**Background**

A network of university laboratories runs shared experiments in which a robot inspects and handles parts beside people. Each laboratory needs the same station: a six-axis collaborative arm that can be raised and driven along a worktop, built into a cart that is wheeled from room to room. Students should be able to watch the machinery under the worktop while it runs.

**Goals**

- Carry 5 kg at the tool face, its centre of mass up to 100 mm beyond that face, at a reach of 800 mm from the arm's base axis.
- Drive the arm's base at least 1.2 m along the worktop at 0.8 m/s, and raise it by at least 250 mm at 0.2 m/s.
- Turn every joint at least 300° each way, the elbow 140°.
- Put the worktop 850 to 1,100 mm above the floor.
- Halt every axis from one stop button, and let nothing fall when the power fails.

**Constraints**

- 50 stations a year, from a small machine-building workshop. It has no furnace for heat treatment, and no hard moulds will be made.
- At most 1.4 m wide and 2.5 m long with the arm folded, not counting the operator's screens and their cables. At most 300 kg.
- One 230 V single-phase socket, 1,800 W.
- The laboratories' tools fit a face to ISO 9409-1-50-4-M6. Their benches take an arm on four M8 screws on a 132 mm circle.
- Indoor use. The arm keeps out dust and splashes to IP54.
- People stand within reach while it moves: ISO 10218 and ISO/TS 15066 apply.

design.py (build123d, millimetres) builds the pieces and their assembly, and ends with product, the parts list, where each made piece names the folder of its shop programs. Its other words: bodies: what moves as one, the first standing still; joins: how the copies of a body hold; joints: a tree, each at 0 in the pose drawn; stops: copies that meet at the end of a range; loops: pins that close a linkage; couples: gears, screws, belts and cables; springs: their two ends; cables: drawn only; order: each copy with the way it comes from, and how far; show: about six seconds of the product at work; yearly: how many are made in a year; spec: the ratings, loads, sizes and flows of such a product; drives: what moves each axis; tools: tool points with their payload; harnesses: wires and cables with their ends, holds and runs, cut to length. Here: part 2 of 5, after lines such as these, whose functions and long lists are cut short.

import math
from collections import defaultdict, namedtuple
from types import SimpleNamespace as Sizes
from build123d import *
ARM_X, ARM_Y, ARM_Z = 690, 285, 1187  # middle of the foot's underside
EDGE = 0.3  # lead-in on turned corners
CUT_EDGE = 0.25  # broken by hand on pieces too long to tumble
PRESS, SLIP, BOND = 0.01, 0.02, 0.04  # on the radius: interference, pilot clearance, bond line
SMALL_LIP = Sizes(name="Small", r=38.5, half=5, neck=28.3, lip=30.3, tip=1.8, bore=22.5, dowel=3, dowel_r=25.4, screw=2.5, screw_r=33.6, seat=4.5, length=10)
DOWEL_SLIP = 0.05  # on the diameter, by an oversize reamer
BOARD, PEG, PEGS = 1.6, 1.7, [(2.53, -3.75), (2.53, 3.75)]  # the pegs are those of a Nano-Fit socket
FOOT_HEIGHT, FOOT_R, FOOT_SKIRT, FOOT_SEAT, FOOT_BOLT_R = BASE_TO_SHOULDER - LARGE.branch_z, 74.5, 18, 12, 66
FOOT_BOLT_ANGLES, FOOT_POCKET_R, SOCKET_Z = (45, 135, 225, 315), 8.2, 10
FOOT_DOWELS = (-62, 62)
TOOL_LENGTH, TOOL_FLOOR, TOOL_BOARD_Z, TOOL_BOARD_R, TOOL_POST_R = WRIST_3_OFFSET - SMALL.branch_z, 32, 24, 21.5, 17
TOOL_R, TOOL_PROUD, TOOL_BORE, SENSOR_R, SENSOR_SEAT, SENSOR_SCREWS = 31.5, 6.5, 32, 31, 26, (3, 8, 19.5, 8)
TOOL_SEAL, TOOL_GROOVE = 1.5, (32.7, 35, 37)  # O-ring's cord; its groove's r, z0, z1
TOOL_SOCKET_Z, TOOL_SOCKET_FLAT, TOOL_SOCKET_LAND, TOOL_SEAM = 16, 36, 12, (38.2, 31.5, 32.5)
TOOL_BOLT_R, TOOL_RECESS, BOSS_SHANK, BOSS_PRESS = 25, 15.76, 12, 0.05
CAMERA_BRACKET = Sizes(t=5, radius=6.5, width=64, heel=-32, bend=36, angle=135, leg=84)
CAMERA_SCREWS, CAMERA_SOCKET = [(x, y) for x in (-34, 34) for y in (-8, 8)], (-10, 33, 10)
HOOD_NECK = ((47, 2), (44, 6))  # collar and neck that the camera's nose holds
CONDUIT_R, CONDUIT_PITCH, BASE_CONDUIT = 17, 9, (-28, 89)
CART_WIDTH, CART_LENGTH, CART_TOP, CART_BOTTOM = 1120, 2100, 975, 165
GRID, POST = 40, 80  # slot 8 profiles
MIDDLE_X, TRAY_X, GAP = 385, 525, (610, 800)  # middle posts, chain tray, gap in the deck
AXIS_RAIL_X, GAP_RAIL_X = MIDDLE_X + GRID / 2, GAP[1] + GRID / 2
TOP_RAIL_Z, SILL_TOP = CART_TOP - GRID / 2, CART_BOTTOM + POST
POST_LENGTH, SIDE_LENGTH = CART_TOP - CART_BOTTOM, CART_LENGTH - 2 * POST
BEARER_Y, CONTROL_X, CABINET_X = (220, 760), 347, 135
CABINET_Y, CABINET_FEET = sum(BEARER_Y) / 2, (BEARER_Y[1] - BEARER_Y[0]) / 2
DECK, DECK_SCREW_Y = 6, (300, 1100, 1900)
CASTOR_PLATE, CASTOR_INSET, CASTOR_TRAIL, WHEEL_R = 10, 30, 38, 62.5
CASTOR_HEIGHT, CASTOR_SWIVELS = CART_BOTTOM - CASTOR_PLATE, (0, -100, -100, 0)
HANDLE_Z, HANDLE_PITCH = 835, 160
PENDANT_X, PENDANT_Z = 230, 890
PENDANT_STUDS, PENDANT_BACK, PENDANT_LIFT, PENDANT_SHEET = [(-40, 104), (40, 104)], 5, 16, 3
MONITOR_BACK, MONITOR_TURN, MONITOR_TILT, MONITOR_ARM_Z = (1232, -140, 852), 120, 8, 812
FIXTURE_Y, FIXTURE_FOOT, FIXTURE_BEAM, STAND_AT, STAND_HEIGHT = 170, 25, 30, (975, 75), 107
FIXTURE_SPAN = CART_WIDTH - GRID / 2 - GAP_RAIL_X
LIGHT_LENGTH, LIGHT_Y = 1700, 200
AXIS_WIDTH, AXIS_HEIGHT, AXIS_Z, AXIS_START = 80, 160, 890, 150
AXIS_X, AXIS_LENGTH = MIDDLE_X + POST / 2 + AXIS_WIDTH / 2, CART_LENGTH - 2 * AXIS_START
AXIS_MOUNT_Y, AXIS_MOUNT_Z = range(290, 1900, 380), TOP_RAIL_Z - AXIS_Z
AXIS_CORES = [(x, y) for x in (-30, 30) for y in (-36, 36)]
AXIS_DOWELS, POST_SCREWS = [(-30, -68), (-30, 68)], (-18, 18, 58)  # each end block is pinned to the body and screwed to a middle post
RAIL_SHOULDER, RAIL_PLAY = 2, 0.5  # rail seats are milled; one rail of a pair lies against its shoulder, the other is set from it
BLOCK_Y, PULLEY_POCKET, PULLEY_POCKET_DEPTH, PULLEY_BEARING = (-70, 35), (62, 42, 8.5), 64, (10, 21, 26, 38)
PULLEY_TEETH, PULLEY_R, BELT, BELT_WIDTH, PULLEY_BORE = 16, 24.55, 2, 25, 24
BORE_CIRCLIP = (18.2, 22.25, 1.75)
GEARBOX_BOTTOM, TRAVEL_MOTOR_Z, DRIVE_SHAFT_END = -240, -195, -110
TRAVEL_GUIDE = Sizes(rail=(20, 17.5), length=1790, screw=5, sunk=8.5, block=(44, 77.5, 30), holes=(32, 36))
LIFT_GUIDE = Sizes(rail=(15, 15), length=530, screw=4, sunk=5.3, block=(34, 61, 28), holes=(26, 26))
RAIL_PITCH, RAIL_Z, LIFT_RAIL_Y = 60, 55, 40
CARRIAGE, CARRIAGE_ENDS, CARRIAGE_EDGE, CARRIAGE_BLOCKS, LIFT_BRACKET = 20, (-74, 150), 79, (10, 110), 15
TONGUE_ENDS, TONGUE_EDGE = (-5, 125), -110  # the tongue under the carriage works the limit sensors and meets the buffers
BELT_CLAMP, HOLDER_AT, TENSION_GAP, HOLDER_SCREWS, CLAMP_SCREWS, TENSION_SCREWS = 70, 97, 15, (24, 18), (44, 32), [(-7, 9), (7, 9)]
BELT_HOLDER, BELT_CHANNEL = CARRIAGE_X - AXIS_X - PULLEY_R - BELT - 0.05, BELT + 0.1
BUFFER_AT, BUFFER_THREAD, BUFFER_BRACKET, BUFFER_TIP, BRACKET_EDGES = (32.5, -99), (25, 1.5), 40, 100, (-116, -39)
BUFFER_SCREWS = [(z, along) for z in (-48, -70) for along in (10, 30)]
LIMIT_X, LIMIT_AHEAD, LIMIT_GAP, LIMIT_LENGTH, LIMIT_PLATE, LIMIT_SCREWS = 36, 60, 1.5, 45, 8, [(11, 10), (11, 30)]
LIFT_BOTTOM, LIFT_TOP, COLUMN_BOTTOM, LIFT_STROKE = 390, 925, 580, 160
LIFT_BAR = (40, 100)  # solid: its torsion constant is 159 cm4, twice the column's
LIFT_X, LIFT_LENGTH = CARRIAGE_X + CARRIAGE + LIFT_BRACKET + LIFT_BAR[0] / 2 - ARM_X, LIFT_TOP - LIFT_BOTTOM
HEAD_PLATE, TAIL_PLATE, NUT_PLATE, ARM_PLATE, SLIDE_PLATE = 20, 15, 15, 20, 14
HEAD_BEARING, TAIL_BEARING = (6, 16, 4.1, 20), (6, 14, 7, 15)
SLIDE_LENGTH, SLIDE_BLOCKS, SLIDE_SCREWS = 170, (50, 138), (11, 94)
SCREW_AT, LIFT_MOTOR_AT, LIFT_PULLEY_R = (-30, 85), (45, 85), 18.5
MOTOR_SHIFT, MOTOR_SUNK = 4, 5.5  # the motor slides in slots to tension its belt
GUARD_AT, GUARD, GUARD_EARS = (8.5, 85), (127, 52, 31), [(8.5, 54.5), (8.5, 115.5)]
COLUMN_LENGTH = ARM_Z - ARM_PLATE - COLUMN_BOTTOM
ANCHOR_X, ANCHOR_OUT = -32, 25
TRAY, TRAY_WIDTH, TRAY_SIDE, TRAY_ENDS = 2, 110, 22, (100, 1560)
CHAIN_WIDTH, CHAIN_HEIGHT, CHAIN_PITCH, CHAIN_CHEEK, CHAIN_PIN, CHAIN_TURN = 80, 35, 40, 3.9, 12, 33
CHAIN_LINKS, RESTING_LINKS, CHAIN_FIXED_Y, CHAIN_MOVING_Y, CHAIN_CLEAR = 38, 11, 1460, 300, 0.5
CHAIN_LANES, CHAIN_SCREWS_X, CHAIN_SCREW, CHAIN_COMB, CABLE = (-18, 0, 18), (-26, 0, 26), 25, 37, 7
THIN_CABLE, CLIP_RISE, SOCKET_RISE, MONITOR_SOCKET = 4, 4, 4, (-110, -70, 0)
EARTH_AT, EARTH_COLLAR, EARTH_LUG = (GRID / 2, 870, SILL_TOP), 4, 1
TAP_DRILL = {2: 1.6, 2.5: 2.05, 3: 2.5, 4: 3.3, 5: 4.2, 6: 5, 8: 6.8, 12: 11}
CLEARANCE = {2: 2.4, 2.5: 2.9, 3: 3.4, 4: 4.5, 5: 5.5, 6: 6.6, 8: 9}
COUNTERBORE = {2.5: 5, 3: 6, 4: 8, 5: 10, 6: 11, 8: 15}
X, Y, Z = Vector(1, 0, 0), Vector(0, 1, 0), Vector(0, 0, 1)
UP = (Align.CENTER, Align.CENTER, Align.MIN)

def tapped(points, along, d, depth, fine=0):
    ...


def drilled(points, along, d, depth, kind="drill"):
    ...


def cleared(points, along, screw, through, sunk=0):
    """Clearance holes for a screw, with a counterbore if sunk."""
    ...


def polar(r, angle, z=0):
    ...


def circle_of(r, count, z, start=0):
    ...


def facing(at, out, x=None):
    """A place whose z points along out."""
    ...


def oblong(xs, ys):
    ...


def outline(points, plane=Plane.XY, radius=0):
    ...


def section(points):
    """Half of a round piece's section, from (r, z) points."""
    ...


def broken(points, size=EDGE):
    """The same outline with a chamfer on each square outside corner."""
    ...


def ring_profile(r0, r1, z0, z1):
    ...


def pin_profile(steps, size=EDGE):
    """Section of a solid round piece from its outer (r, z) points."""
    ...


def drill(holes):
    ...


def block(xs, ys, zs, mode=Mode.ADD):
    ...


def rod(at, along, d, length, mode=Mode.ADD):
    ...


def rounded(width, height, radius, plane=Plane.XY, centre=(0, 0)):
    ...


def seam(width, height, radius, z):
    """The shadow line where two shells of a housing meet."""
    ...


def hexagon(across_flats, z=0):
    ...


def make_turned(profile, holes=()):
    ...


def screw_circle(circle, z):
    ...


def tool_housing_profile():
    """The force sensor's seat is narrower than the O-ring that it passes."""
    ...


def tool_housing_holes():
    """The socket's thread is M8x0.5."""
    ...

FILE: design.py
def make_tool_housing():
    with BuildPart() as housing:
        revolve(section(tool_housing_profile()), Axis.Z)
        revolve(section(oblong((TOOL_R, TOOL_GROOVE[0]), TOOL_GROOVE[1:])), Axis.Z, mode=Mode.SUBTRACT)
        revolve(section(oblong((TOOL_SEAM[0], SMALL_LIP.r), TOOL_SEAM[1:])), Axis.Z, mode=Mode.SUBTRACT)
        flanked = [(TOOL_SOCKET_FLAT + up, TOOL_SOCKET_Z + side * (TOOL_SOCKET_LAND / 2 + up)) for up, side in ((0, -1), (3, -1), (3, 1), (0, 1))]
        extrude(outline(flanked, Plane.YZ), 20, both=True, mode=Mode.SUBTRACT)
        drill(tool_housing_holes())
    return housing.part


def tool_flange_profile():
    """The tool face is ISO 9409-1-50-4-M6: 63 across, with a recess of 31.5 H7. Only the force sensor carries it."""
    return pin_profile([(TOOL_R, TOOL_FLOOR), (TOOL_R, TOOL_LENGTH), (TOOL_RECESS, TOOL_LENGTH), (TOOL_RECESS, TOOL_LENGTH - 6)])


def tool_bolts(z):
    return circle_of(TOOL_BOLT_R, 4, z, 45)


def tool_flange_holes():
    return (tapped(tool_bolts(TOOL_LENGTH), -Z, 6, 8.6) + drilled([(TOOL_BOLT_R, 0, TOOL_LENGTH)], -Z, 6, 6.2, "ream")
            + tapped(screw_circle(SENSOR_SCREWS, TOOL_FLOOR), Z, SENSOR_SCREWS[0], 6.5))


def make_tool_flange():
    with BuildPart() as flange:
        revolve(section(tool_flange_profile()), Axis.Z)
        drill(tool_flange_holes())
    return flange.part


def force_sensor_holes():
    return tapped([(s * TOOL_POST_R, 0, TOOL_BOARD_Z) for s in (-1, 1)], Z, 2.5, 5.2)


def sensor_hub_holes():
    return cleared(screw_circle(SENSOR_SCREWS, SENSOR_SEAT + 0.5), Z, SENSOR_SCREWS[0], TOOL_FLOOR - SENSOR_SEAT, 3)


def make_force_sensor():
    """Its rim is bonded into the housing, and its hub, free on both sides, is screwed to the tool flange."""
    rim, low, high = SENSOR_R - BOND, SENSOR_SEAT + 0.5, TOOL_FLOOR - 0.5
    with BuildPart() as sensor:
        revolve(section([(6, low), (27, low), (27, SENSOR_SEAT), (rim, SENSOR_SEAT), (rim, high), (23, high), (23, TOOL_FLOOR), (6, TOOL_FLOOR)]), Axis.Z)
        chamfer(sensor.edges().filter_by(GeomType.CIRCLE).group_by(SortBy.RADIUS)[-1], EDGE)
        for hole in force_sensor_holes():
            rod(hole.at, Z, 5.5, 3)
        drill(force_sensor_holes() + sensor_hub_holes())
    return sensor.part


def make_tool_board():
    with BuildPart() as board:
        with BuildSketch():
            Circle(TOOL_BOARD_R)
            with Locations((TOOL_POST_R, 0), (-TOOL_POST_R, 0)):
                Circle(1.35, mode=Mode.SUBTRACT)
            with Locations((0, -TOOL_POST_R)):
                Circle(2.5, mode=Mode.SUBTRACT)
        extrude(amount=BOARD)
    return board.part


def camera_seat():
    """The middle of the outer face of the bracket's slanted leg, z along the line of sight."""
    b = CAMERA_BRACKET
    return Pos(b.bend, 0, b.t + b.radius) * Rot(0, 180 - b.angle, 0) * Pos(-b.leg / 2, 0, b.t + b.radius)


def camera_bracket_holes():
    seat = camera_seat()
    return (tapped([(seat * Pos(x, y)).position for x, y in CAMERA_SCREWS], -seat.z_axis.direction, 4, CAMERA_BRACKET.t + 1.5)
            + [hole for x, d in ((0, BOSS_SHANK), (TOOL_BOLT_R, 6)) for hole in drilled([(x, 0, 0)], Z, d, CAMERA_BRACKET.t + 0.5, "ream")])


def centring_boss_profile():
    """Pressed into the camera bracket; its head fits the tool face's recess of 31.5 H7."""
    head, shank = TOOL_RECESS - SLIP, (BOSS_SHANK + BOSS_PRESS) / 2
    return pin_profile([(head, -4), (head, 0), (shank, 0), (shank, CAMERA_BRACKET.t)])


def make_centring_boss():
    with BuildPart() as boss:
        revolve(section(centring_boss_profile()), Axis.Z)
    return boss.part


def key_slots():
    """Slots in the slanted leg through which the flange's screws and their key pass."""
    seat = Plane(camera_seat()).offset(-CAMERA_BRACKET.t / 2)
    with BuildSketch(seat) as slots:
        for bolt in tool_bolts(0):
            at = seat.to_local_coords(bolt + Z * ((seat.origin - bolt).dot(seat.z_dir) / seat.z_dir.Z))
            with Locations((at.X, at.Y)):
                SlotOverall(21, 11.5)
    return slots.sketch


def make_camera_bracket():
    b = CAMERA_BRACKET
    with BuildPart() as bracket:
        block((b.heel, b.bend), (-b.width / 2, b.width / 2), (0, b.t))
        revolve(bracket.faces().sort_by(Axis.X)[-1], Axis((b.bend, 0, b.t + b.radius), -Y), b.angle)
        with Locations(camera_seat() * Pos(0, 0, -b.t / 2)):
            Box(b.leg, b.width, b.t)
        extrude(key_slots(), b.t / 2, both=True, mode=Mode.SUBTRACT)
        drill(cleared(tool_bolts(b.t), -Z, 6, b.t) + camera_bracket_holes())
    return bracket.part


def make_camera():
    with BuildPart() as camera:
        extrude(rounded(80, 60, 7), 46)
        loft([rounded(60, 58, 7, Plane.XY.offset(46)), rounded(54, 54, 10, Plane.XY.offset(58))])
        extrude(rounded(54, 54, 10, Plane.XY.offset(58)), 62)
        seam(80, 60, 7, 20)
        seam(54, 54, 10, 60)
        rod(CAMERA_SOCKET, -Y, 10, 3)
        for d, length in HOOD_NECK:
            rod((0, 0, 114), Z, d + 0.1, length, Mode.SUBTRACT)
        drill(cleared([(x, y, 46) for x, y in CAMERA_SCREWS], -Z, 4, 46, 5))
    return camera.part


def make_lens_hood():
    with BuildPart() as hood:
        extrude(rounded(52, 52, 12, Plane.XY.offset(120)), 10)
        for d, length in HOOD_NECK:
            rod((0, 0, 114), Z, d, length)
        rod((0, 0, 124), Z, 40, 6, Mode.SUBTRACT)
    return hood.part


def make_conduit(length):
    """Corrugated tube; its ribs are drawn at twice their pitch"""
    ribs = [(r, z + dz) for z in range(0, length, CONDUIT_PITCH) for r, dz in ((CONDUIT_R - 3, 0), (CONDUIT_R, 1.5), (CONDUIT_R, 5.5), (CONDUIT_R - 3, 7))]
    return make_turned([(CONDUIT_R - 4, 0), *ribs, (CONDUIT_R - 3, length), (CONDUIT_R - 4, length)])


def strap_outline(tube_r, grown):
    """Round the link and over the bar of the clip's saddle."""
    r, bar = tube_r + grown, tube_r + 3 + grown
    touch = math.degrees(math.atan2(-bar, 13) + math.acos(r / math.hypot(13, bar)))
    right, left = polar(r, touch), polar(r, 180 - touch)
    with BuildSketch() as sketch:
        with BuildLine():
            ThreePointArc(right, (0, r), left)
            Polyline(left, (-13, -bar), (13, -bar), right)
        make_face()
    return sketch.sketch


def make_strap(tube_r):
    with BuildPart() as strap:
        extrude(strap_outline(tube_r, 2), 9, both=True)
        extrude(strap_outline(tube_r, 0), 9, both=True, mode=Mode.SUBTRACT)
    return strap.part


def make_conduit_clip(tube_r, out):
    """A saddle on the link, a stem, and a latched ring round the conduit."""
    with BuildPart() as clip:
        block((-12, 12), (-out, -tube_r + 4), (-12, 12))
        rod((0, -out, -13), Z, 2 * CONDUIT_R + 8, 26)
        block((-4, 4), (-out - CONDUIT_R - 13, -out), (-6, 6))
        Cylinder(tube_r, 30, mode=Mode.SUBTRACT)
        rod((0, -out, -15), Z, 2 * CONDUIT_R, 30, Mode.SUBTRACT)
        add(make_strap(tube_r), mode=Mode.SUBTRACT)
    return clip.part


# ---------------------------------------------------------------- slotted profiles
SLOT = [(-4.1, 0), (-4.1, 4), (-10, 4), (-10, 7), (-4.75, 12.25), (4.75, 12.25), (10, 7), (10, 4), (4.1, 4), (4.1, 0)]  # across, deep
Member = namedtuple("Member", "cells length holes")


def grid_lines(count):
    return [GRID * (k - (count - 1) / 2) for k in range(count)]


def cores(cells):
    return [(x, y) for x in grid_lines(cells[0]) for y in grid_lines(cells[1])]


def quarter_turns(points, turns):
    for _ in range(turns):
        points = [(-y, x) for x, y in points]
    return points


def profile_section(cells):
    half = [GRID * n / 2 for n in cells]
    with BuildSketch() as sketch:
        RectangleRounded(2 * half[0], 2 * half[1], 4)
        for side in range(4):
            along, out = half[side % 2], half[1 - side % 2]
            for line in grid_lines(cells[side % 2]):
                add(outline(quarter_turns([(line + u, out - deep) for u, deep in SLOT], side)), mode=Mode.SUBTRACT)
            with Locations(*quarter_turns([(along - 5, out - 5)], side)):
                Circle(2.6, mode=Mode.SUBTRACT)
        with Locations(*cores(cells)):
            Circle(TAP_DRILL[8] / 2, mode=Mode.SUBTRACT)
        if cells == (2, 2):
            arm = [(13, 17), (13, 25), (7.5, 31), (7.5, 37), (-7.5, 37), (-7.5, 31), (-13, 25), (-13, 17)]
            add(outline([p for side in range(4) for p in quarter_turns(arm, side)]), mode=Mode.SUBTRACT)
        if cells == (1, 2):
            arm = [(5, -13), (11, -7.5), (17, -7.5), (17, 7.5), (11, 7.5), (5, 13)]
            add(outline(arm + quarter_turns(arm, 2)), mode=Mode.SUBTRACT)
    return sketch.sketch


def member(cells, length, holes=(), ends=(0, 1), depth=24):
    """A sawn length whose cores are tapped M8 at the given ends."""
    taps = [h for end in ends for h in tapped([(x, y, end * length) for x, y in cores(cells)], Z * (1 - 2 * end), 8, depth)]
    return Member(cells, length, list(holes) + taps)


def key_holes(points, along, through):
    """Holes for the key that tightens a neighbour's central screw."""
    return drilled(points, along, 7, through - 10)


MEMBERS = {
    "Corner post": member((2, 2), POST_LENGTH, key_holes([(-40, -20, z) for z in (20, 60, POST_LENGTH - 20)], X, POST)
                          + key_holes([(-20, -40, z) for z in (20, 60, POST_LENGTH - 20)], Y, POST), (0,), 15.5),
    "Middle post": member((2, 2), CART_TOP - SILL_TOP, key_holes([(-40, y, TOP_RAIL_Z - SILL_TOP) for y in (-20, 20)], X, POST)
                          + key_holes([(20, -40, z - SILL_TOP) for z in (AXIS_Z - AXIS_MOUNT_Z, AXIS_Z - AXIS_MOUNT_Z + GRID, TOP_RAIL_Z)], Y, POST), (0,)),
    "Sill": member((1, 2), CART_WIDTH - 2 * POST, key_holes([(-20, 20, x - POST) for x in (MIDDLE_X, TRAY_X)], X, GRID)
                   + cleared([(0, -40, MIDDLE_X + x - POST) for x in (-20, 20)], Y, 8, POST)),
    "Short end rail": member((1, 1), MIDDLE_X - 1.5 * POST, ends=(0,)),
    "Long end rail": member((1, 1), CART_WIDTH - MIDDLE_X - 1.5 * POST, key_holes([(-20, 0, GAP_RAIL_X - MIDDLE_X - GRID)], X, GRID)),
    "Side rail": member((1, 1), SIDE_LENGTH, key_holes([(-20, 0, y - POST) for y in BEARER_Y], X, GRID)),
    "Inner rail": member((1, 1), CART_LENGTH - 2 * GRID, key_holes([(-20, 0, y - GRID) for y in BEARER_Y], X, GRID)),
    "Bearer": member((1, 1), MIDDLE_X - 1.5 * GRID),
    "Axis rail": member((1, 1), SIDE_LENGTH, cleared([(-20, 0, y - POST) for y in AXIS_MOUNT_Y], X, 8, GRID)),
    "Axis beam": member((1, 2), SIDE_LENGTH, cleared([(-20, 20, y - POST) for y in AXIS_MOUNT_Y], X, 8, GRID)),
    "Column": member((2, 2), COLUMN_LENGTH),
}


def make_member(name):
    cells, length, holes = MEMBERS[name]
    with BuildPart() as profile:
        extrude(profile_section(cells), length, dir=Z)
        chamfer(profile.faces().filter_by(Plane.XY).edges(), CUT_EDGE)
        drill(holes)
    return profile.part


def make_slot_nut(d):
    """Lies under the lips of a slot that runs along x."""
    with BuildPart() as nut:
        half = [(3.9, -2.5), (3.9, -4), (7, -4), (7, -7), (3.5, -10.5)]
        extrude(outline(half + [(-u, z) for u, z in reversed(half)], Plane.YZ), 9, both=True)
        Cylinder(d / 2, 30, mode=Mode.SUBTRACT)
    return nut.part


def angle_bracket_holes():
    return cleared([(0, 4, 24)], -Y, 8, 4) + cleared([(0, 24, 4)], -Z, 8, 4)


def make_angle_bracket():
    with BuildPart() as bracket:
        extrude(outline([(0, 0), (GRID, 0), (GRID, 4), (4, GRID), (0, GRID)], Plane.YZ), 15, both=True)
        block((-12, 12), (4, GRID), (4, GRID), Mode.SUBTRACT)
        drill(angle_bracket_holes())
    return bracket.part


def make_cable_clip(d):
    """Locks in a slot that runs along x, and closes round a cable."""
    with BuildPart() as clip:
        half = [(d / 2 + 3, d + 7), (d / 2 + 3, 0), (4.1, 0), (4.1, -4), (5, -4), (3.5, -6)]
        extrude(outline(half + [(-u, z) for u, z in reversed(half)], Plane.YZ), 6, both=True)
        rod((-6, 0, d / 2 + CLIP_RISE), X, d, 12, Mode.SUBTRACT)
    return clip.part


def make_post_cap():
    with BuildPart() as cap:
        extrude(rounded(POST, POST, 4), 4)
        chamfer(cap.edges().group_by(Axis.Z)[-1], 1)
        for x, y in cores((2, 2)):
            rod((x, y, 0), -Z, TAP_DRILL[8] + 0.08, 10)
    return cap.part


# ---------------------------------------------------------------- plates
# seats: (x, y, diameter, depth from the top); slots: the same, drawn out along x by a fifth size
Plate = namedtuple("Plate", "corners radius thickness holes seats slots", defaults=((), ()))


def pattern(centres, dx, dy, z):
    return [(x + u * dx / 2, y + v * dy / 2, z) for x, y in centres for u in (-1, 1) for v in (-1, 1)]


def deck_corners(x0, x1, notches):
    """A panel over the cart's whole length, notched round the posts at both ends."""
    front = [(x0, 0), *(p for a, b in notches for p in ((a, 0), (a, POST + 3), (b, POST + 3), (b, 0))), (x1, 0)]
    front = [p for p in front if front.count(p) == 1]
    return front + [(x, CART_LENGTH - y) for x, y in reversed(front)]


def deck_holes(xs):
    """Wide for their M6 screws, so that the panel can grow under the washers."""
    return drilled([(x, y, DECK) for x in xs for y in DECK_SCREW_Y], -Z, 8, DECK + 0.5)


def nut_bolts(z):
    """DIN 69051-5 flange, hole pattern 1, circle of 47."""
    return [Vector(*SCREW_AT) + polar(23.5, a, z) for a in (0, 45, 135, 180, 225, 315)]


LIFT_CORES = [(x, y) for x, y, _ in pattern([(LIFT_X, 0)], 20, 50, 0)]
BRACKET_BOLTS, LIFT_BOLTS = [(x, y) for x in (-62, 62) for y in (-66, -23, 20)], [(x, y) for x in (-25, 25) for y in (-160, -80, 0)]
CARRIAGE_CORNERS = [(CARRIAGE_ENDS[0], -CARRIAGE_EDGE), (TONGUE_ENDS[0], -CARRIAGE_EDGE), *((x, TONGUE_EDGE) for x in TONGUE_ENDS), (TONGUE_ENDS[1], -CARRIAGE_EDGE),
                    *oblong(CARRIAGE_ENDS, (-CARRIAGE_EDGE, CARRIAGE_EDGE))[1:]]
MOTOR_BOLTS = pattern([LIFT_MOTOR_AT], 49.5, 49.5, HEAD_PLATE - MOTOR_SUNK)
CLAMP_CORNERS = oblong((-BELT_CLAMP / 2, BELT_CLAMP / 2), (-21.5, 21.5))
CLAMP_HOLES = cleared(pattern([(0, 0)], *CLAMP_SCREWS, BELT_HOLDER), -Z, 4, BELT_HOLDER, BELT_HOLDER - 29)
RIGHT_RAILS = (GAP_RAIL_X, CART_WIDTH - GRID / 2)
PLATES = {
    "Castor plate": Plate(oblong((-40, 110), (-40, 40)), 4, CASTOR_PLATE, {
        "post": cleared(cores((2, 2)), Z, 8, CASTOR_PLATE, 6),
        "castor": tapped(pattern([(CASTOR_INSET, 0)], 80, 60, 0), Z, 8, CASTOR_PLATE + 3)}),
    "Left deck": Plate(deck_corners(0, GAP[0], [(0, POST + 3), (MIDDLE_X - 43, MIDDLE_X + 43)]), 5, DECK, {"rails": deck_holes((GRID / 2, AXIS_RAIL_X))}),
    "Right deck": Plate(deck_corners(GAP[1], CART_WIDTH, [(CART_WIDTH - POST - 3, CART_WIDTH)]), 5, DECK, {
        "rails": deck_holes(RIGHT_RAILS),
        "fixture": cleared([(*STAND_AT, DECK), *((x, FIXTURE_Y, DECK) for x in RIGHT_RAILS)], -Z, 6, DECK)}),
    "Pendant bracket": Plate(oblong((-60, 60), (-20, PENDANT_STUDS[0][1] + PENDANT_LIFT)), 6, PENDANT_SHEET, {
        "rail": cleared([(x, TOP_RAIL_Z - PENDANT_Z, PENDANT_SHEET) for x in (-40, 40)], -Z, 6, PENDANT_SHEET)}),
    "Carriage plate": Plate(CARRIAGE_CORNERS, 8.5, CARRIAGE, {
        "blocks": cleared(pattern([(x, y) for x in CARRIAGE_BLOCKS for y in (-RAIL_Z, RAIL_Z)], *TRAVEL_GUIDE.holes[::-1], CARRIAGE), -Z, 5, CARRIAGE, 5.5),
        "holder": cleared(pattern([(HOLDER_AT, 0)], *HOLDER_SCREWS, CARRIAGE), -Z, 6, CARRIAGE, 7),
        "bracket": tapped([(x, y, CARRIAGE) for x, y in BRACKET_BOLTS], -Z, 8, CARRIAGE + 3)}),
    "Belt holder": Plate(CLAMP_CORNERS, 2, BELT_HOLDER, {
        "plate": CLAMP_HOLES,
        "carriage": tapped(pattern([(0, 0)], *HOLDER_SCREWS, BELT_HOLDER), -Z, 6, 14),
        "tension": cleared([(BELT_CLAMP / 2, y, z) for y, z in TENSION_SCREWS], -X, 6, BELT_CLAMP, 7)}),
    "Belt tensioner": Plate(CLAMP_CORNERS, 2, BELT_HOLDER, {
        "plate": CLAMP_HOLES,
        "tension": tapped([(BELT_CLAMP / 2, y, z) for y, z in TENSION_SCREWS], -X, 6, 19)}),
    "Sensor plate": Plate(oblong((3, 46), (0, BUFFER_TIP + LIMIT_AHEAD + 12)), 3, LIMIT_PLATE, {
        "bracket": cleared([(x, y, LIMIT_PLATE) for x, y in LIMIT_SCREWS], -Z, 5, LIMIT_PLATE),
        "sensor": tapped([(LIMIT_X, BUFFER_TIP + LIMIT_AHEAD, LIMIT_PLATE)], -Z, 12, LIMIT_PLATE + 1)}),
    "Buffer bracket": Plate([(0, BRACKET_EDGES[0]), (48.5, BRACKET_EDGES[0]), (48.5, -81), (20, -81), (20, BRACKET_EDGES[1]), (0, BRACKET_EDGES[1])], 8.5, BUFFER_BRACKET, {
        "block": cleared([(22, y, z) for y, z in BUFFER_SCREWS], -X, 8, 22, 4),
        "buffer": tapped([(*BUFFER_AT, BUFFER_BRACKET)], -Z, BUFFER_THREAD[0], BUFFER_BRACKET + 0.5, BUFFER_THREAD[1]),
        "sensor": tapped([(x, BRACKET_EDGES[0], z) for x, z in LIMIT_SCREWS], Y, 5, 10)}),
    "Lift bracket": Plate(oblong((-71, 71), (-180, 34)), 5, LIFT_BRACKET, {
        "carriage": cleared([(x, y, LIFT_BRACKET) for x, y in BRACKET_BOLTS], -Z, 8, LIFT_BRACKET),
        "body": cleared(LIFT_BOLTS, Z, 8, LIFT_BRACKET, 9)}),
    "Lift head plate": Plate([(LIFT_X - 20, -50), (-44, -50), (-44, 48), (80, 48), (80, 122), (LIFT_X - 20, 122)], 9, HEAD_PLATE, {
        "body": cleared([(x, y, HEAD_PLATE) for x, y in LIFT_CORES], -Z, 8, HEAD_PLATE, 9),
        "retainer": tapped(pattern([SCREW_AT], 32, 32, HEAD_PLATE), -Z, 4, 9),
        "guard": tapped([(*ear, HEAD_PLATE) for ear in GUARD_EARS], -Z, 4, 10),
        "buffer": tapped([(-54, 0, HEAD_PLATE)], -Z, 6, HEAD_PLATE + 2)},
        [(*SCREW_AT, 2 * HEAD_BEARING[1] - PRESS, HEAD_PLATE - HEAD_BEARING[2]), (*SCREW_AT, 28, HEAD_PLATE)],
        [(*LIFT_MOTOR_AT, 50.2, HEAD_PLATE, MOTOR_SHIFT),
         *((x, y, d, depth, MOTOR_SHIFT) for d, depth in ((COUNTERBORE[5], MOTOR_SUNK), (CLEARANCE[5], HEAD_PLATE)) for x, y, _ in MOTOR_BOLTS)]),
    "Bearing retainer": Plate(oblong((-22, 22), (-22, 22)), 6, 3, {"head": cleared(pattern([(0, 0)], 32, 32, 3), -Z, 4, 3)}, [(0, 0, 28, 3)]),
    "Lift tail plate": Plate(oblong((TRAY_X - ARM_X - 44, 10), (-50, 110)), 6, TAIL_PLATE, {
        "body": cleared(LIFT_CORES, Z, 8, TAIL_PLATE),
        "chain": tapped([(TRAY_X - ARM_X + x, CHAIN_MOVING_Y - ARM_Y + CHAIN_SCREW, TAIL_PLATE) for x in CHAIN_SCREWS_X[::2]], -Z, 6, TAIL_PLATE + 2),
        "buffer": tapped([(-5, 0, TAIL_PLATE)], -Z, 6, TAIL_PLATE + 2)},
        [(*SCREW_AT, 2 * TAIL_BEARING[1] + SLIP, 9), (*SCREW_AT, 24, TAIL_PLATE)]),  # the tail bearing floats
    "Slide plate": Plate(oblong((0, SLIDE_LENGTH), (-59, 59)), 3, SLIDE_PLATE, {
        "blocks": cleared(pattern([(x, y) for x in SLIDE_BLOCKS for y in (-LIFT_RAIL_Y, LIFT_RAIL_Y)], *LIFT_GUIDE.holes, SLIDE_PLATE), -Z, 4, SLIDE_PLATE, 7),
        "column": cleared([(x, y) for x in SLIDE_SCREWS for y in grid_lines(2)], Z, 8, SLIDE_PLATE, 4)}),
    "Nut plate": Plate(oblong((-62, 40), (-40, 111)), 4, NUT_PLATE, {
        "column": cleared(cores((2, 2)), Z, 8, NUT_PLATE, 9),
        "nut": tapped(nut_bolts(NUT_PLATE), -Z, 6, NUT_PLATE + 2)}, [(*SCREW_AT, 36.2, NUT_PLATE)]),
    "Arm plate": Plate(oblong((-75, 75), (-75, 75)), 24, ARM_PLATE, {
        "column": cleared([(x, y, ARM_PLATE) for x, y in cores((2, 2))], -Z, 8, ARM_PLATE, 9),
        "foot": tapped([polar(FOOT_BOLT_R, a, ARM_PLATE) for a in FOOT_BOLT_ANGLES], -Z, 8, ARM_PLATE + 3),
        "dowels": drilled([(x, 0, ARM_PLATE) for x in FOOT_DOWELS], -Z, 8, 8.3, "ream"),
        "anchor": tapped([(ANCHOR_X + x, -75, ARM_PLATE / 2) for x in (-8, 8)], Y, 5, 12)}),
    "Fixture foot": Plate(oblong((-20, 20), (-45, 45)), 4, FIXTURE_FOOT, {"rail": cleared([(0, 0, FIXTURE_FOOT)], -Z, 6, FIXTURE_FOOT)}),
    "Fixture beam": Plate(oblong((-150, 150), (-35, 35)), 5, FIXTURE_BEAM, {
        "feet": cleared([(s * FIXTURE_SPAN / 2, 0, FIXTURE_BEAM) for s in (-1, 1)], -Z, 6, FIXTURE_BEAM, 7),
        "jaws": tapped([(x + u, 0, FIXTURE_BEAM) for x in (-45, 85) for u in (-20, 20)], -Z, 6, 14),
        "stop": tapped([(120, -35, 16)], Y, 6, 14)}),
    "Fixture jaw": Plate(oblong((-35, 35), (-16, 16)), 3, 12, {"beam": cleared([(-20, 0, 12), (20, 0, 12)], -Z, 6, 12, 7)}),
    "Fixture stop": Plate(oblong((-18, 18), (-12, 22)), 4, 22, {"beam": cleared([(0, 0, 22)], -Z, 6, 22)}),
}


def plate_holes(name):
    return [hole for group in PLATES[name].holes.values() for hole in group]


def make_plate(name):
    corners, radius, thickness, _, seats, slots = PLATES[name]
    with BuildPart() as plate:
        extrude(outline(corners, radius=radius), thickness, dir=Z)
        for x, y, d, depth in seats:
            rod((x, y, thickness), -Z, d, depth, Mode.SUBTRACT)
        for x, y, d, depth, shift in slots:
            with BuildSketch(Plane(Pos(x, y, thickness))):
                SlotCenterToCenter(shift, d)
            extrude(amount=-depth, mode=Mode.SUBTRACT)
        drill(plate_holes(name))
    return plate.part


# ---------------------------------------------------------------- travel axis
def axis_section():
    void = [(-23, 26), (23, 26), (23, 66), (35, 68), (35, 75), (-20, 75), (-20, 57), (-35, 55), (-35, 45), (-23, 43)]
    with BuildSketch() as sketch:
        RectangleRounded(AXIS_WIDTH, AXIS_HEIGHT, 3)
        with Locations((AXIS_WIDTH / 2, 2 - RAIL_Z), (AXIS_WIDTH / 2, RAIL_Z - 2)):  # pads for the rail seats
            RectangleRounded(2 * RAIL_SHOULDER, TRAVEL_GUIDE.rail[0] + 8, 1)
        for corners in (void, [(x, -y) for x, y in void], oblong((-35, 15), (-22, 22)), oblong((19, 50), (-23, 23))):
            add(outline(corners, radius=1), mode=Mode.SUBTRACT)
    return sketch.sketch


def rail_holes(g):
    count = round(g.length / RAIL_PITCH + 0.2)
    return cleared([(RAIL_PITCH * (k - (count - 1) / 2), 0, g.rail[1]) for k in range(count)], -Z, g.screw, g.rail[1], g.sunk)


def rail_shoulders(g, apart):
    return g.rail[0] / 2 - apart, apart - g.rail[0] / 2 - RAIL_PLAY


def mill_rail_seats(g, apart, floor, length):
    for y in rail_shoulders(g, apart):
        block((floor, floor + RAIL_SHOULDER), sorted((y, 2 * y)), (0, length), Mode.SUBTRACT)


def axis_body_holes():
    return (tapped([(AXIS_WIDTH / 2, y, AXIS_LENGTH / 2 + h.at.X) for y in (-RAIL_Z, RAIL_Z) for h in rail_holes(TRAVEL_GUIDE)], -X, 5, 12)
            + tapped([(-AXIS_WIDTH / 2, s * AXIS_MOUNT_Z, y - AXIS_START) for s in (-1, 1) for y in AXIS_MOUNT_Y], X, 8, 23)
            + tapped(AXIS_CORES, Z, 8, 22) + tapped([(x, y, AXIS_LENGTH) for x, y in AXIS_CORES], -Z, 8, 22)
            + drilled(AXIS_DOWELS, Z, 8 + DOWEL_SLIP, 9) + drilled([(x, y, AXIS_LENGTH) for x, y in AXIS_DOWELS], -Z, 8 + DOWEL_SLIP, 9))


def make_axis_body():
    with BuildPart() as body:
        extrude(axis_section(), AXIS_LENGTH, dir=Z)
        mill_rail_seats(TRAVEL_GUIDE, RAIL_Z, AXIS_WIDTH / 2, AXIS_LENGTH)
        drill(axis_body_holes())
    return body.part


def rail_outline(g, play=0):
    half, top = g.rail[0] / 2 + play, g.rail[1] + play
    side = [(half, 0), (half, top - 10), (half - 2, top - 8), (half - 2, top - 6), (half, top - 4 - 2 * play), (half, top - 1), (half - 1, top)]
    return outline(side + [(-y, z) for y, z in reversed(side)], Plane.YZ)


def make_guide_rail(g):
    with BuildPart() as rail:
        extrude(rail_outline(g), g.length / 2, both=True)
        drill(rail_holes(g))
    return rail.part


def guide_block_holes(g):
    return tapped(pattern([(0, 0)], *g.holes[::-1], g.block[2]), -Z, g.screw, g.screw + 2)


def make_guide_block(g):
    width, length, top = g.block
    with BuildPart() as runner:
        block((11 - length / 2, length / 2 - 11), (-width / 2, width / 2), (4.5, top))
        block((-length / 2, length / 2), (0.5 - width / 2, width / 2 - 0.5), (4.5, top - 1))
        extrude(rail_outline(g, 0.04), length, both=True, mode=Mode.SUBTRACT)
        drill(guide_block_holes(g))
    return runner.part


def gearbox_bolts(z):
    return [(x, y, z) for x in (-31, 31) for y in (-55, -8)]


def end_block_screws():
    return cleared([(x, BLOCK_Y[0], z) for x, z in AXIS_CORES], Y, 8, BLOCK_Y[1] - BLOCK_Y[0], 45)


def post_screws():
    return cleared([(AXIS_WIDTH / 2, 1.5 * GRID - AXIS_START + BLOCK_Y[1], z) for z in POST_SCREWS], -X, 8, AXIS_WIDTH, 55)


def end_block_holes():
    return (end_block_screws() + post_screws() + tapped(gearbox_bolts(-AXIS_HEIGHT / 2), Z, 6, 17) + drilled([(x, BLOCK_Y[1], z) for x, z in AXIS_DOWELS], -Y, 8, 8.3, "ream")
            + tapped([(AXIS_WIDTH / 2, BLOCK_Y[1] - along, s * z) for z, along in BUFFER_SCREWS for s in (-1, 1)], -X, 8, 14))


def make_end_block():
    _, seat, shoulder, face = PULLEY_BEARING
    with BuildPart() as housing:
        extrude(rounded(AXIS_WIDTH, AXIS_HEIGHT, 3, Plane.XZ.offset(-BLOCK_Y[1])), BLOCK_Y[1] - BLOCK_Y[0])
        extrude(rounded(*PULLEY_POCKET, Plane.XZ.offset(-BLOCK_Y[1])), BLOCK_Y[1] + 29, mode=Mode.SUBTRACT)
        Cylinder(seat - 2.5, AXIS_HEIGHT, mode=Mode.SUBTRACT)
        for s in (-1, 1):
            rod(Z * s * shoulder, Z * s, 2 * seat - PRESS, AXIS_HEIGHT, Mode.SUBTRACT)
            rod(Z * s * face, Z * s, 2 * BORE_CIRCLIP[1], BORE_CIRCLIP[2] + 0.1, Mode.SUBTRACT)
        drill(end_block_holes())
    return housing.part


PULLEY_KEY, GEARBOX_KEY = (8, 7, 22, PULLEY_BORE / 2 - 4, 0), (6, 6, 20, 6.5, -96)  # DIN 6885: width, height, length, seat's floor, z
KEYSEAT_UNDER = 0.02  # P9: the key sits tight in the shaft


def key_outline(key, under=0):
    width, _, length, floor, z = key
    with BuildSketch(Plane.YZ.offset(floor)) as sketch:
        with Locations((0, z)):
            SlotOverall(length - under, width - under, rotation=90)
    return sketch.sketch


def make_key(key):
    with BuildPart() as feather:
        extrude(key_outline(key), key[1])
    return feather.part


def pulley_shaft_profile(driven):
    journal, seat, (shoulder, end) = PULLEY_BEARING[0] + PRESS / 2, PULLEY_BORE / 2 - SLIP, PULLEY_BEARING[2:]
    tail = [(journal - SLIP, DRIVE_SHAFT_END), (journal - SLIP, -end - 2)] if driven else []
    return pin_profile([*tail, (journal, -end), (journal, -shoulder), (seat, -shoulder), (seat, shoulder), (journal, shoulder), (journal, end)], 0.5)


def make_pulley_shaft(driven):
    with BuildPart() as shaft:
        revolve(section(pulley_shaft_profile(driven)), Axis.Z)
        for key in (PULLEY_KEY, GEARBOX_KEY)[:1 + driven]:
            extrude(key_outline(key, KEYSEAT_UNDER), key[1], mode=Mode.SUBTRACT)
    return shaft.part


SET_SCREWS = {"Travel pulley": (PULLEY_BORE / 2 - SLIP, 22, 0), "Motor pulley": (7, 13, 23.5), "Screw pulley": (5, 17, 37)}  # shaft's r, thread's outer r, z


def set_screw_holes(pulley):
    shaft, outer, z = SET_SCREWS[pulley]
    return tapped([(0, outer, z)], -Y, 4, outer - shaft)


def make_pulley(name, teeth, r, bore, zs, hub=None, keyway=None):
    """A flanged timing pulley; the grooves' flanks are drawn round"""
    with BuildPart() as pulley:
        with BuildSketch(Plane.XY.offset(zs[0])):
            Circle(r)
            with PolarLocations(r - 0.2, teeth):
                Circle(1.6 * r / teeth, mode=Mode.SUBTRACT)
        extrude(amount=zs[1] - zs[0])
        for z in (zs[0] - 1, zs[1]):
            rod(Z * z, Z, 2 * r + 5, 1)
        if hub:
            rod(Z * zs[0], -Z, 26, zs[0] - hub)
        Cylinder(bore / 2, 200, mode=Mode.SUBTRACT)
        block((0, keyway[1]), (-keyway[0] / 2, keyway[0] / 2), (-100, 100), Mode.SUBTRACT)
        rod(Z * SET_SCREWS[name][2], Y, 4, r, Mode.SUBTRACT)
    return pulley.part


def make_belt(span, r, thickness, width):
    """The belt's back and cords; its teeth are left off"""
    with BuildPart() as belt:
        with BuildSketch():
            SlotCenterToCenter(span, 2 * (r + thickness))
            SlotCenterToCenter(span, 2 * r + 0.04, mode=Mode.SUBTRACT)
        extrude(amount=width / 2, both=True)
    return belt.part


def belt_plate_holes():
    return tapped(pattern([(0, 0)], *CLAMP_SCREWS, BELT_CHANNEL), -Z, 4, 4 + BELT_CHANNEL)


def make_belt_plate():
    """Its grooves for the belt's teeth are left off"""
    ends = (-BELT_CLAMP / 2, BELT_CLAMP / 2)
    with BuildPart() as plate:
        block(ends, (-20.5, 20.5), (-4, 0))
        for side in ((-20.5, -13), (13, 20.5)):  # ribs that seat on the holder beside the belt
            block(ends, side, (0, BELT_CHANNEL))
        drill(belt_plate_holes())
    return plate.part


def gearbox_screws():
    return cleared(gearbox_bolts(GEARBOX_BOTTOM), Z, 6, AXIS_HEIGHT, AXIS_HEIGHT - 15)

def gearbox_motor_holes():
    return tapped([(x, BLOCK_Y[1], z) for x, z, _ in pattern([(0, TRAVEL_MOTOR_Z)], 63.6, 63.6, 0)], -Y, 6, 14)


def make_gearbox():
    with BuildPart() as gearbox:
        block((-AXIS_WIDTH / 2, AXIS_WIDTH / 2), BLOCK_Y, (GEARBOX_BOTTOM, -AXIS_HEIGHT / 2))
        fillet(gearbox.edges().filter_by(Axis.Y), 3)
        rod(-Z * AXIS_HEIGHT / 2, -Z, 32.1, 35.05, Mode.SUBTRACT)
        drill(gearbox_screws() + gearbox_motor_holes())
    return gearbox.part


def make_gearbox_output():
    with BuildPart() as hub:
        revolve(section(ring_profile(10, 16, -115, -81)), Axis.Z)
        block((0, 12.8), (-3, 3), (-115, -81), Mode.SUBTRACT)
    return hub.part


def servo_holes(circle, screw):
    return cleared(pattern([(0, 0)], circle, circle, -8), Z, screw, 8)


def servo_sockets(side, length):
    return [Vector(side / 2 + 8, 0, z - length) for z in (20, 55)]


def make_servo(side, length, circle, screw, shaft=0):
    """Flange face at z = 0, body below, two sockets toward +x."""
    with BuildPart() as servo:
        block((-side / 2, side / 2), (-side / 2, side / 2), (-length, -8))
        chamfer(servo.edges().filter_by(Axis.Z), 0.31 * side)
        extrude(rounded(side, side, 3), -8)
        for mouth in servo_sockets(side, length):
            rod(mouth, -X, 17, mouth.X)
        if shaft:
            Cylinder(25, 3, align=UP)
            rod(Z * 3, -Z, shaft + 0.1, 43.05, Mode.SUBTRACT)
        drill(servo_holes(circle, screw))
    return servo.part


def make_servo_shaft():
    with BuildPart() as shaft:
        revolve(section(pin_profile([(7, -40), (7, 30)])), Axis.Z)
        block((0, 9), (-2.5, 2.5), (10, 28))
    return shaft.part


def make_travel_buffer():
    body, nose, button = BUFFER_THREAD[0] / 2, BUFFER_TIP - 34, BUFFER_TIP - 9
    return make_turned(pin_profile([(15, -15), (15, 0), (body, 0), (body, nose), (4, nose), (4, button), (10, button), (10, BUFFER_TIP)]))


def make_buffer_knob():
    with BuildPart() as knob:
        rod(-Z * 15, -Z, 62, 24)
        fillet(knob.edges().filter_by(GeomType.CIRCLE), 7)
    return knob.part


def make_limit_sensor():
    return make_turned(pin_profile([(6, -LIMIT_LENGTH), (6, 0)]))


# ---------------------------------------------------------------- lift
def lift_body_holes():
    seat, ends = LIFT_BAR[0] / 2 - RAIL_SHOULDER, [(x - LIFT_X, y) for x, y in LIFT_CORES]
    return (tapped([(seat, y, LIFT_LENGTH / 2 + h.at.X) for y in (-LIFT_RAIL_Y, LIFT_RAIL_Y) for h in rail_holes(LIFT_GUIDE)], -X, 4, 11.5)
            + tapped([(-LIFT_BAR[0] / 2, y, AXIS_Z + z - LIFT_BOTTOM) for y, z in LIFT_BOLTS], X, 8, 21)
            + tapped(ends, Z, 8, 22) + tapped([(x, y, LIFT_LENGTH) for x, y in ends], -Z, 8, 22))


def make_lift_body():
    with BuildPart() as body:
        Box(*LIFT_BAR, LIFT_LENGTH, align=UP)
        mill_rail_seats(LIFT_GUIDE, LIFT_RAIL_Y, LIFT_BAR[0] / 2 - RAIL_SHOULDER, LIFT_LENGTH)
        drill(lift_body_holes())
    return body.part


def make_ball_screw():
    """20 x 10, with its ends machined as sold; z = 0 is the head plate's underside."""
    low = LIFT_BOTTOM - LIFT_TOP
    with BuildPart() as screw:
        revolve(section(pin_profile([(6, low - 8), (6, low), (10, low), (10, -2), (8, -2), (8, 4.1), (6, 4.1), (6, 26), (5, 26), (5, 45)])), Axis.Z)
        block((0, 5.7), (-1.5, 1.5), (29, 43))
    return screw.part


def ball_nut_holes():
    return cleared([p - Vector(*SCREW_AT) for p in nut_bolts(10)], -Z, 6, 10)


def make_ball_nut():
    with BuildPart() as nut:
        revolve(section(broken([(10.05, -13), (18, -13), (18, 0), (29, 0), (29, 10), (18, 10), (18, 32), (10.05, 32)])), Axis.Z)
        Box(60, 44, 80, mode=Mode.INTERSECT)
        drill(ball_nut_holes())
    return nut.part


def guard_holes():
    return cleared([(*ear, 4) for ear in GUARD_EARS], -Z, 4, 4)


def make_belt_guard():
    length, width, height = GUARD
    with BuildPart() as guard:
        extrude(rounded(length, width, 8, centre=GUARD_AT), height)
        fillet(guard.edges().group_by(Axis.Z)[-1], 3)
        extrude(rounded(16, width + 18, 4, centre=GUARD_AT), 4)
        extrude(rounded(length - 4, width - 4, 6, centre=GUARD_AT), height - 2, mode=Mode.SUBTRACT)
        drill(guard_holes())
    return guard.part


def make_lift_buffer():
    return make_turned(pin_profile([(3, -12), (3, 0), (9, 0), (9, 15)]))


def make_chain_link():
    """From the eyes at y = 0 to the pins one pitch on; a bar above and one below close it."""
    half, r = CHAIN_WIDTH / 2, CHAIN_HEIGHT / 2
    with BuildPart() as link:
        for x, own, other in ((half - CHAIN_CHEEK, 0, CHAIN_PITCH), (half - 2 * CHAIN_CHEEK - 0.2, CHAIN_PITCH, 0)):
            with BuildSketch(Plane.YZ.offset(x)):
                with Locations((own, 0)):
                    Circle(r)
                with Locations((own + 0.35 * (other - own), 0)):
                    Rectangle(0.7 * CHAIN_PITCH, CHAIN_HEIGHT)
                with Locations((other, 0)):
                    Circle(r + 0.2, mode=Mode.SUBTRACT)
            extrude(amount=CHAIN_CHEEK)
        block((half - 5, half - 3), (CHAIN_PITCH / 2 - 2, CHAIN_PITCH / 2 + 2), (-r, r))
        rod((half, CHAIN_PITCH, 0), -X, CHAIN_PIN - 0.2, 5)
        rod((half, 0, 0), -X, CHAIN_PIN, 5, Mode.SUBTRACT)
        for z in (-r, r - 4):
            block((0, half - 6), (CHAIN_PITCH / 2 - 9, CHAIN_PITCH / 2 + 9), (z, z + 4))
        mirror(about=Plane.YZ)
    return link.part


def chain_bracket_holes():
    return cleared([(x, CHAIN_SCREW, 3) for x in CHAIN_SCREWS_X], -Z, 6, 3)


def make_chain_bracket(moving):
    """The fixed one has pins, the moving one eyes; a comb grips the cables."""
    half, r, z = CHAIN_WIDTH / 2, CHAIN_HEIGHT / 2 - 1, CHAIN_HEIGHT / 2 + CHAIN_CLEAR * moving
    cheek = half + 0.2 if moving else half - 2 * CHAIN_CHEEK - 0.2
    with BuildPart() as bracket:
        block((0, cheek + CHAIN_CHEEK), (0, CHAIN_COMB + 5), (0, CHAIN_HEIGHT))
        block((0, cheek), (0, CHAIN_COMB - 5), (3, CHAIN_HEIGHT), Mode.SUBTRACT)
        block((0, cheek), (0, r + 2), (0, 3), Mode.SUBTRACT)
        rod((cheek + CHAIN_CHEEK, 0, z), -X, 2 * r, CHAIN_CHEEK + moving * (CHAIN_CHEEK + 0.2))
        if moving:
            rod((cheek, 0, z), -X, CHAIN_PIN, 5, Mode.SUBTRACT)
        else:
            rod((half, 0, z), -X, CHAIN_PIN - 0.2, 5)
        mirror(about=Plane.YZ)
        for x in CHAIN_LANES:
            rod((x, 0, z), Y, CABLE, CHAIN_COMB + 5, Mode.SUBTRACT)
        drill(chain_bracket_holes())
    return bracket.part


def tray_holes():
    return cleared([(0, y, TRAY) for y in (TRAY_ENDS[0] + 12, TRAY_ENDS[1] - 12, CHAIN_FIXED_Y + CHAIN_SCREW)], -Z, 6, TRAY)


def make_chain_tray():
    with BuildPart() as tray:
        for inset, mode in ((0, Mode.ADD), (TRAY, Mode.SUBTRACT)):
            extrude(rounded(TRAY_WIDTH - 2 * inset, 100 - 2 * inset, 2 * TRAY - inset, Plane.XZ.offset(-TRAY_ENDS[1]), (0, 50)), TRAY_ENDS[1] - TRAY_ENDS[0], mode=mode)
        split(bisect_by=Plane.XY.offset(TRAY_SIDE), keep=Keep.BOTTOM)
        chamfer(tray.edges().filter_by(Plane.XZ) + tray.edges().filter_by(Axis.Y).group_by(Axis.Z)[-1], CUT_EDGE)
        drill(tray_holes())
    return tray.part


def anchor_holes():
    return cleared([(x, -50, 0) for x in (-8, 8)], Y, 5, 50, 47.5)


def pinch_holes():
    return cleared([(-8, -54, -16)], X, 4, 7) + tapped([(1, -54, -16)], X, 4, 7)


def make_conduit_anchor():
    """A slit collar, drawn shut on the conduit by one screw."""
    with BuildPart() as anchor:
        block((-8, 8), (-59, -48), (-22, -10))
        extrude(rounded(42, 2 * ANCHOR_OUT, 6, Plane.XY.offset(-24), (0, -ANCHOR_OUT)), 36)
        rod((0, -ANCHOR_OUT, -24), Z, 2 * CONDUIT_R, 36, Mode.SUBTRACT)
        block((-1, 1), (-59, -ANCHOR_OUT), (-24, 12), Mode.SUBTRACT)
        drill(anchor_holes() + pinch_holes())
    return anchor.part


# ---------------------------------------------------------------- what the cart carries
def castor_holes():
    return cleared(pattern([(0, 0)], 80, 60, -3), Z, 8, 3)


def make_castor_top():
    with BuildPart() as top:
        extrude(rounded(105, 80, 8), -3)
        revolve(section([(0, -3), (30, -3), (30, -8), (8, -8), (8, -16.1), (14, -16.1), (14, -19), (0, -19)]), Axis.Z)
        drill(castor_holes())
    return top.part


def make_castor_fork():
    axle = WHEEL_R - CASTOR_HEIGHT
    with BuildPart() as fork:
        revolve(section(ring_profile(8.05, 36, -16.05, -8.05)), Axis.Z)
        for y in (-22, 19):
            extrude(outline([(-26, -15), (30, -15), (CASTOR_TRAIL + 14, axle - 12), (CASTOR_TRAIL - 10, axle - 12)], Plane.XZ.offset(y)), 3, dir=-Y)
        rod((CASTOR_TRAIL, -22.8, axle), Y, 12, 45.6)
        extrude(outline([(28, -15), (75, -20), (112, -38), (110, -41), (74, -23), (28, -18)], Plane.XZ), 17, both=True)
    return fork.part


def make_castor_wheel():
    half = [(6.05, 18.9), (14, 18.9), (16, 8), (46, 8), (48, 17), (WHEEL_R - 5, 17), (WHEEL_R, 11)]
    return make_turned(half + [(r, -z) for r, z in reversed(half)])


def handle_holes():
    return cleared([(s * HANDLE_PITCH / 2, 0, 60) for s in (-1, 1)], -Z, 6, 60, 50)


def make_handle():
    with BuildPart() as handle:
        with BuildLine(Plane.XZ):
            FilletPolyline((-HANDLE_PITCH / 2, 0), (-HANDLE_PITCH / 2, 48), (HANDLE_PITCH / 2, 48), (HANDLE_PITCH / 2, 0), radius=26)
        sweep(rounded(22, 27, 9, centre=(-HANDLE_PITCH / 2, 0)))
        drill(handle_holes())
    return handle.part


def pendant_holes():
    return tapped([(x, y, PENDANT_BACK) for x, y in PENDANT_STUDS], Z, 5, 10)


def make_pendant():
    """Two studs hang it on its bracket, and the pad on its back keeps it upright."""
    shell = outline([(-150, -100), (150, -100), (150, 102), (70, 131), (-70, 131), (-150, 102)], Plane.XY.offset(PENDANT_BACK), 22)
    with BuildSketch(Plane.XY.offset(36)) as parting:
        Rectangle(320, 280)
        add(offset(Pos(0, 0, -PENDANT_BACK) * shell, -0.8, mode=Mode.PRIVATE), mode=Mode.SUBTRACT)
    with BuildPart() as pendant:
        extrude(shell, 45, dir=Z)
        fillet(pendant.edges().group_by(Axis.Z)[-1] + pendant.edges().group_by(Axis.Z)[0], 7)
        extrude(parting.sketch, 1, mode=Mode.SUBTRACT)
        block((-25, 25), (-15, 15), (0, PENDANT_BACK))
        block((-132, 132), (-82, 84), (47, 50), Mode.SUBTRACT)
        extrude(outline(oblong((-132, 132), (-82, 84)), Plane.XY.offset(48.5)), 1.5, taper=-60, mode=Mode.SUBTRACT)
        add(Pos(28, 105, 50) * make_turned([(0, 0), (10, 0), (8.5, 2), (7, 2), (7, 0.8), (6.4, 0.8), (6.4, 1.6), (0, 1.6)]))
        rod((0, -100, 25), -Y, 12, 22)
        for y in range(100, 120, 5):
            rod((0, -y, 25), -Y, 15, 3)
        drill(pendant_holes())
    return pendant.part


def make_pendant_stud():
    return make_turned(pin_profile([(7, -PENDANT_SHEET - 2.5), (7, -PENDANT_SHEET - 0.1), (4, -PENDANT_SHEET - 0.1), (4, 0), (7, 0), (7, PENDANT_BACK),
                                    (2.5, PENDANT_BACK), (2.5, PENDANT_BACK + 8)]))


def make_pendant_bracket():
    """The pendant's studs drop into two slots with flared mouths."""
    with BuildPart() as bracket:
        add(make_plate("Pendant bracket"))
        with BuildSketch():
            with Locations(*PENDANT_STUDS):
                Circle(4)
                Polygon((-4, 0), (4, 0), (4.3, PENDANT_LIFT - 6), (8, PENDANT_LIFT), (-8, PENDANT_LIFT), (-4.3, PENDANT_LIFT - 6), align=None)
        extrude(amount=PENDANT_SHEET, mode=Mode.SUBTRACT)
    return bracket.part


def make_pendant_screen():
    with BuildPart() as screen:
        block((-132, 132), (-82, 84), (47, 49))
    return screen.part


def make_stop_button():
    return make_turned(pin_profile([(19, 0), (19, 3), (10, 3), (10, 10), (15, 10), (15, 17), (11, 20)]))


def vesa_holes():
    """VESA 100."""
    return tapped(pattern([(0, 0)], 100, 100, 0), Z, 4, 8)


def make_monitor():
    with BuildPart() as monitor:
        loft([rounded(300, 180, 20), rounded(400, 240, 20, Plane.XY.offset(24))])
        extrude(rounded(450, 285, 6, Plane.XY.offset(24)), 24)
        seam(450, 285, 6, 38)
        block((-210, 210), (-124, 128), (46, 48), Mode.SUBTRACT)
        with Locations((0, 72, 0)):
            with GridLocations(10, 0, 24, 1):
                Box(4, 18, 4, mode=Mode.SUBTRACT)
        drill(vesa_holes())
    return monitor.part


MONITOR_ROOT = Pos(CART_WIDTH - POST, GRID / 2, MONITOR_ARM_Z)
MONITOR_PLACE = Pos(MONITOR_BACK) * Rot(0, 0, MONITOR_TURN) * Rot(90 - MONITOR_TILT, 0, 0)


def monitor_arm_holes():
    head = MONITOR_ROOT.inverse() * MONITOR_PLACE
    return {"post": cleared([(-20, 0, z) for z in (-78, 78)], X, 6, 20, 10),
            "monitor": cleared([(head * Pos(h.at - Z * 3)).position for h in vesa_holes()], head.z_axis.direction, 4, 3)}


def make_monitor_arm():
    """Drawn in one piece as it is set, without its friction hinges"""
    head = MONITOR_ROOT.inverse() * MONITOR_PLACE
    root, knuckle = Vector(-12, -42, -18), (head * Pos(0, 0, -38)).position
    reach = Vector(knuckle.X, knuckle.Y, root.Z) - root
    with BuildPart() as arm:
        block((-20, 0), (-19, 19), (-95, 95))
        block((-19, -1), (-42, 0), (-40, 4))
        rod(root - Z * 26, Z, 28, 52)
        with Locations(facing(root, reach, Z)):
            Box(30, 18, reach.length, align=UP)
        rod(root + reach - Z * 20, Z, 30, knuckle.Z - root.Z + 38)
        with Locations(head * Pos(0, 0, -38)):
            Box(20, 24, 36, align=UP)
        extrude(rounded(118, 118, 8, Plane(head)), -3)
        drill(monitor_arm_holes()["post"] + monitor_arm_holes()["monitor"])
    return arm.part


def cabinet_holes(xs):
    return cleared([(x, s * CABINET_FEET, 3) for x in xs for s in (-1, 1)], -Z, 6, 3)


CONTROL_FEET, DRIVE_FEET = (-100, -10), (-45, 45)
SOCKETS = {  # plug, place and side
    "Control box": {"robot": ("M12 power", (-85, 230, 75), Y), "safety": ("M12 4", (-85, 230, 315), Y), "supply": ("C13", (-85, 230, 365), Y),
                    "pendant": ("M17", (-45, -230, 75), -Y), "network": ("RJ45", (-85, -230, 175), -Y)},
    "Drive cabinet": {"mains": ("C13", (-30, 232, 60), Y), "earth": ("lead", (-40, 232, 22), Y), "tray earth": ("lead", (50, -232, 22), -Y),
                      "lift motor": ("M17", (35, 232, 140), Y), "lift encoder": ("M17", (35, 232, 190), Y),
                      "safety": ("M12 4", (35, 232, 315), Y), "supply": ("lead", (35, 232, 365), Y), "rear limit": ("M8 3", (20, 232, 440), Y),
                      "monitor": ("USB-C", (35, -232, 90), -Y), "network": ("RJ45", (35, -232, 175), -Y), "front limit": ("M8 3", (35, -232, 235), -Y),
                      "left light": ("M8 3", (-30, -232, 480), -Y), "middle light": ("M8 3", (35, -232, 480), -Y),
                      "travel motor": ("M17", (70, -170, 465), X), "travel encoder": ("M17", (70, -205, 465), X)}}


def add_sockets(cabinet):
    for plug, at, out in SOCKETS[cabinet].values():
        rod(at, out, {"C13": 32, "M8 3": 12}.get(plug, 22), SOCKET_RISE)


def make_control_box():
    with BuildPart() as box:
        block((-127, 107), (-230, 230), (45, 395))
        block((109, 127), (-230, 230), (45, 395))
        chamfer(box.edges().filter_by(Axis.X), 12)
        block((107, 109), (-220, 220), (55, 385))
        rod((127, -190, 220), X, 22, 3)
        block((128, 130), (-191, -189), (214, 226), Mode.SUBTRACT)
        for z in (75, 325):  # the door's hinges
            rod((108, 231, z), Z, 12, 40)
        extrude(outline([(-85, 395), (-85, 420), (-55, 445), (55, 445), (85, 420), (85, 395), (55, 395), (48, 425), (-48, 425), (-55, 395)], Plane.YZ), 12, both=True)
        for y in range(-33, 34, 22):
            rod((-12, y, 415), X, 28, 24, Mode.SUBTRACT)
        for s in (-1, 1):
            foot = [(s * 190, 45), (s * 190, 0), (s * (CABINET_FEET + 15), 0), (s * (CABINET_FEET + 15), 3), (s * 193, 3), (s * 193, 45)]
            extrude(outline(foot, Plane.YZ.offset(-120)), 175, dir=X)
            with Locations(*[(0, s * 230, z) for z in range(260, 360, 12)]):
                Box(120, 6, 5, mode=Mode.SUBTRACT)
        add_sockets("Control box")
        drill(cabinet_holes(CONTROL_FEET))
    return box.part


def make_drive_cabinet():
    with BuildPart() as cabinet:
        block((-54, 70), (-232, 232), (3, 520))
        block((-70, -56), (-232, 232), (3, 520))
        fillet(cabinet.edges().filter_by(Axis.X), 5)
        block((-56, -54), (-222, 222), (13, 510))
        for s in (-1, 1):
            with Locations((0, s * (CABINET_FEET - 15), 0)):
                Box(108, 60, 3, align=UP)
        with Locations(*[(-70, y, low + z) for y, low in ((-130, 60), (130, 370)) for z in range(0, 100, 12)]):  # louvres: air in low, out high
            Box(6, 110, 5, mode=Mode.SUBTRACT)
        add_sockets("Drive cabinet")
        drill(cabinet_holes(DRIVE_FEET))
    return cabinet.part


def make_earth_stud():
    """The teeth under its collar bite through the anodising; they are left off"""
    with BuildPart() as stud:
        extrude(hexagon(13), EARTH_COLLAR)
        rod(-Z * 10, Z, 6, 24)
    return stud.part


def make_light_strip():
    with BuildPart() as strip:
        block((-9, 9), (0, LIGHT_LENGTH), (-5, 0))
    return strip.part


def stand_profile():
    return pin_profile([(27.5, 0), (27.5, 14), (18, 14), (18, STAND_HEIGHT)], 0.8)


def stand_holes():
    return tapped([(0, 0, 0)], Z, 6, 14) + tapped([(0, 0, STAND_HEIGHT)], -Z, 8, 14)


def make_stand():
    with BuildPart() as stand:
        revolve(section(stand_profile()), Axis.Z)
        drill(stand_holes())
    return stand.part


def cone_profile():
    return pin_profile([(25, 0), (25, 16), (20, 16), (10, 106)], 0.8)


def cone_holes():
    return tapped([(0, 0, 0)], Z, 8, 20)


def make_cone():
    with BuildPart() as cone:
        revolve(section(cone_profile()), Axis.Z)
        drill(cone_holes())
    return cone.part


# ---------------------------------------------------------------- where each copy stands, and when it is fitted
PLACES, BODIES, SCREWS = defaultdict(list), defaultdict(list, frame=[]), {}
ORDER, JOINS, JOINTS, COUPLES, DRIVES, STOPS, SPRINGS, LOOPS = [], [], [], [], [], [], [], []


def point(frame, *at):
    return (frame * Pos(*at)).position


def way(frame, along):
    return point(frame, along) - frame.position


def place(name, at, body="frame"):
    PLACES[name].append(at)
    BODIES[body].append(f"{name}-{len(PLACES[name])}")
    return BODIES[body][-1]


def put(steps, names, origin=None, travel=60):
    steps.append({"put": list(names), "from": origin, "travel": travel} if steps and origin else {"put": list(names)})


def fit(steps, name, at, body="frame", origin=None, travel=60, **joins):
    """Places one copy, fits it from the side `origin`, and joins it: press=other, glue=other."""
    copy = place(name, at, body)
    put(steps, [copy], origin, travel)
    JOINS.extend([copy, other, how] for how, other in joins.items())
    return copy


def fit_group(steps, name, group, origin=None, travel=60):
    first = not steps
    steps.append({"group": name, "steps": group})
    put(steps, ["@" + name], None if first else origin, travel)


def screw_in(steps, d, length, holes, frame, body="frame", button=False, travel=0):
    name = f"{'Button' if button else 'Cap'} screw M{d}x{length}"
    SCREWS[name] = {"bought": f"{'ISO7380' if button else 'ISO4762'} M{d}x{length}"}
    put(steps, [place(name, frame * facing(h.at + h.along * h.sink_depth, -h.along), body) for h in holes],
        way(frame, -holes[0].along), travel or length + holes[0].sink_depth + 2)
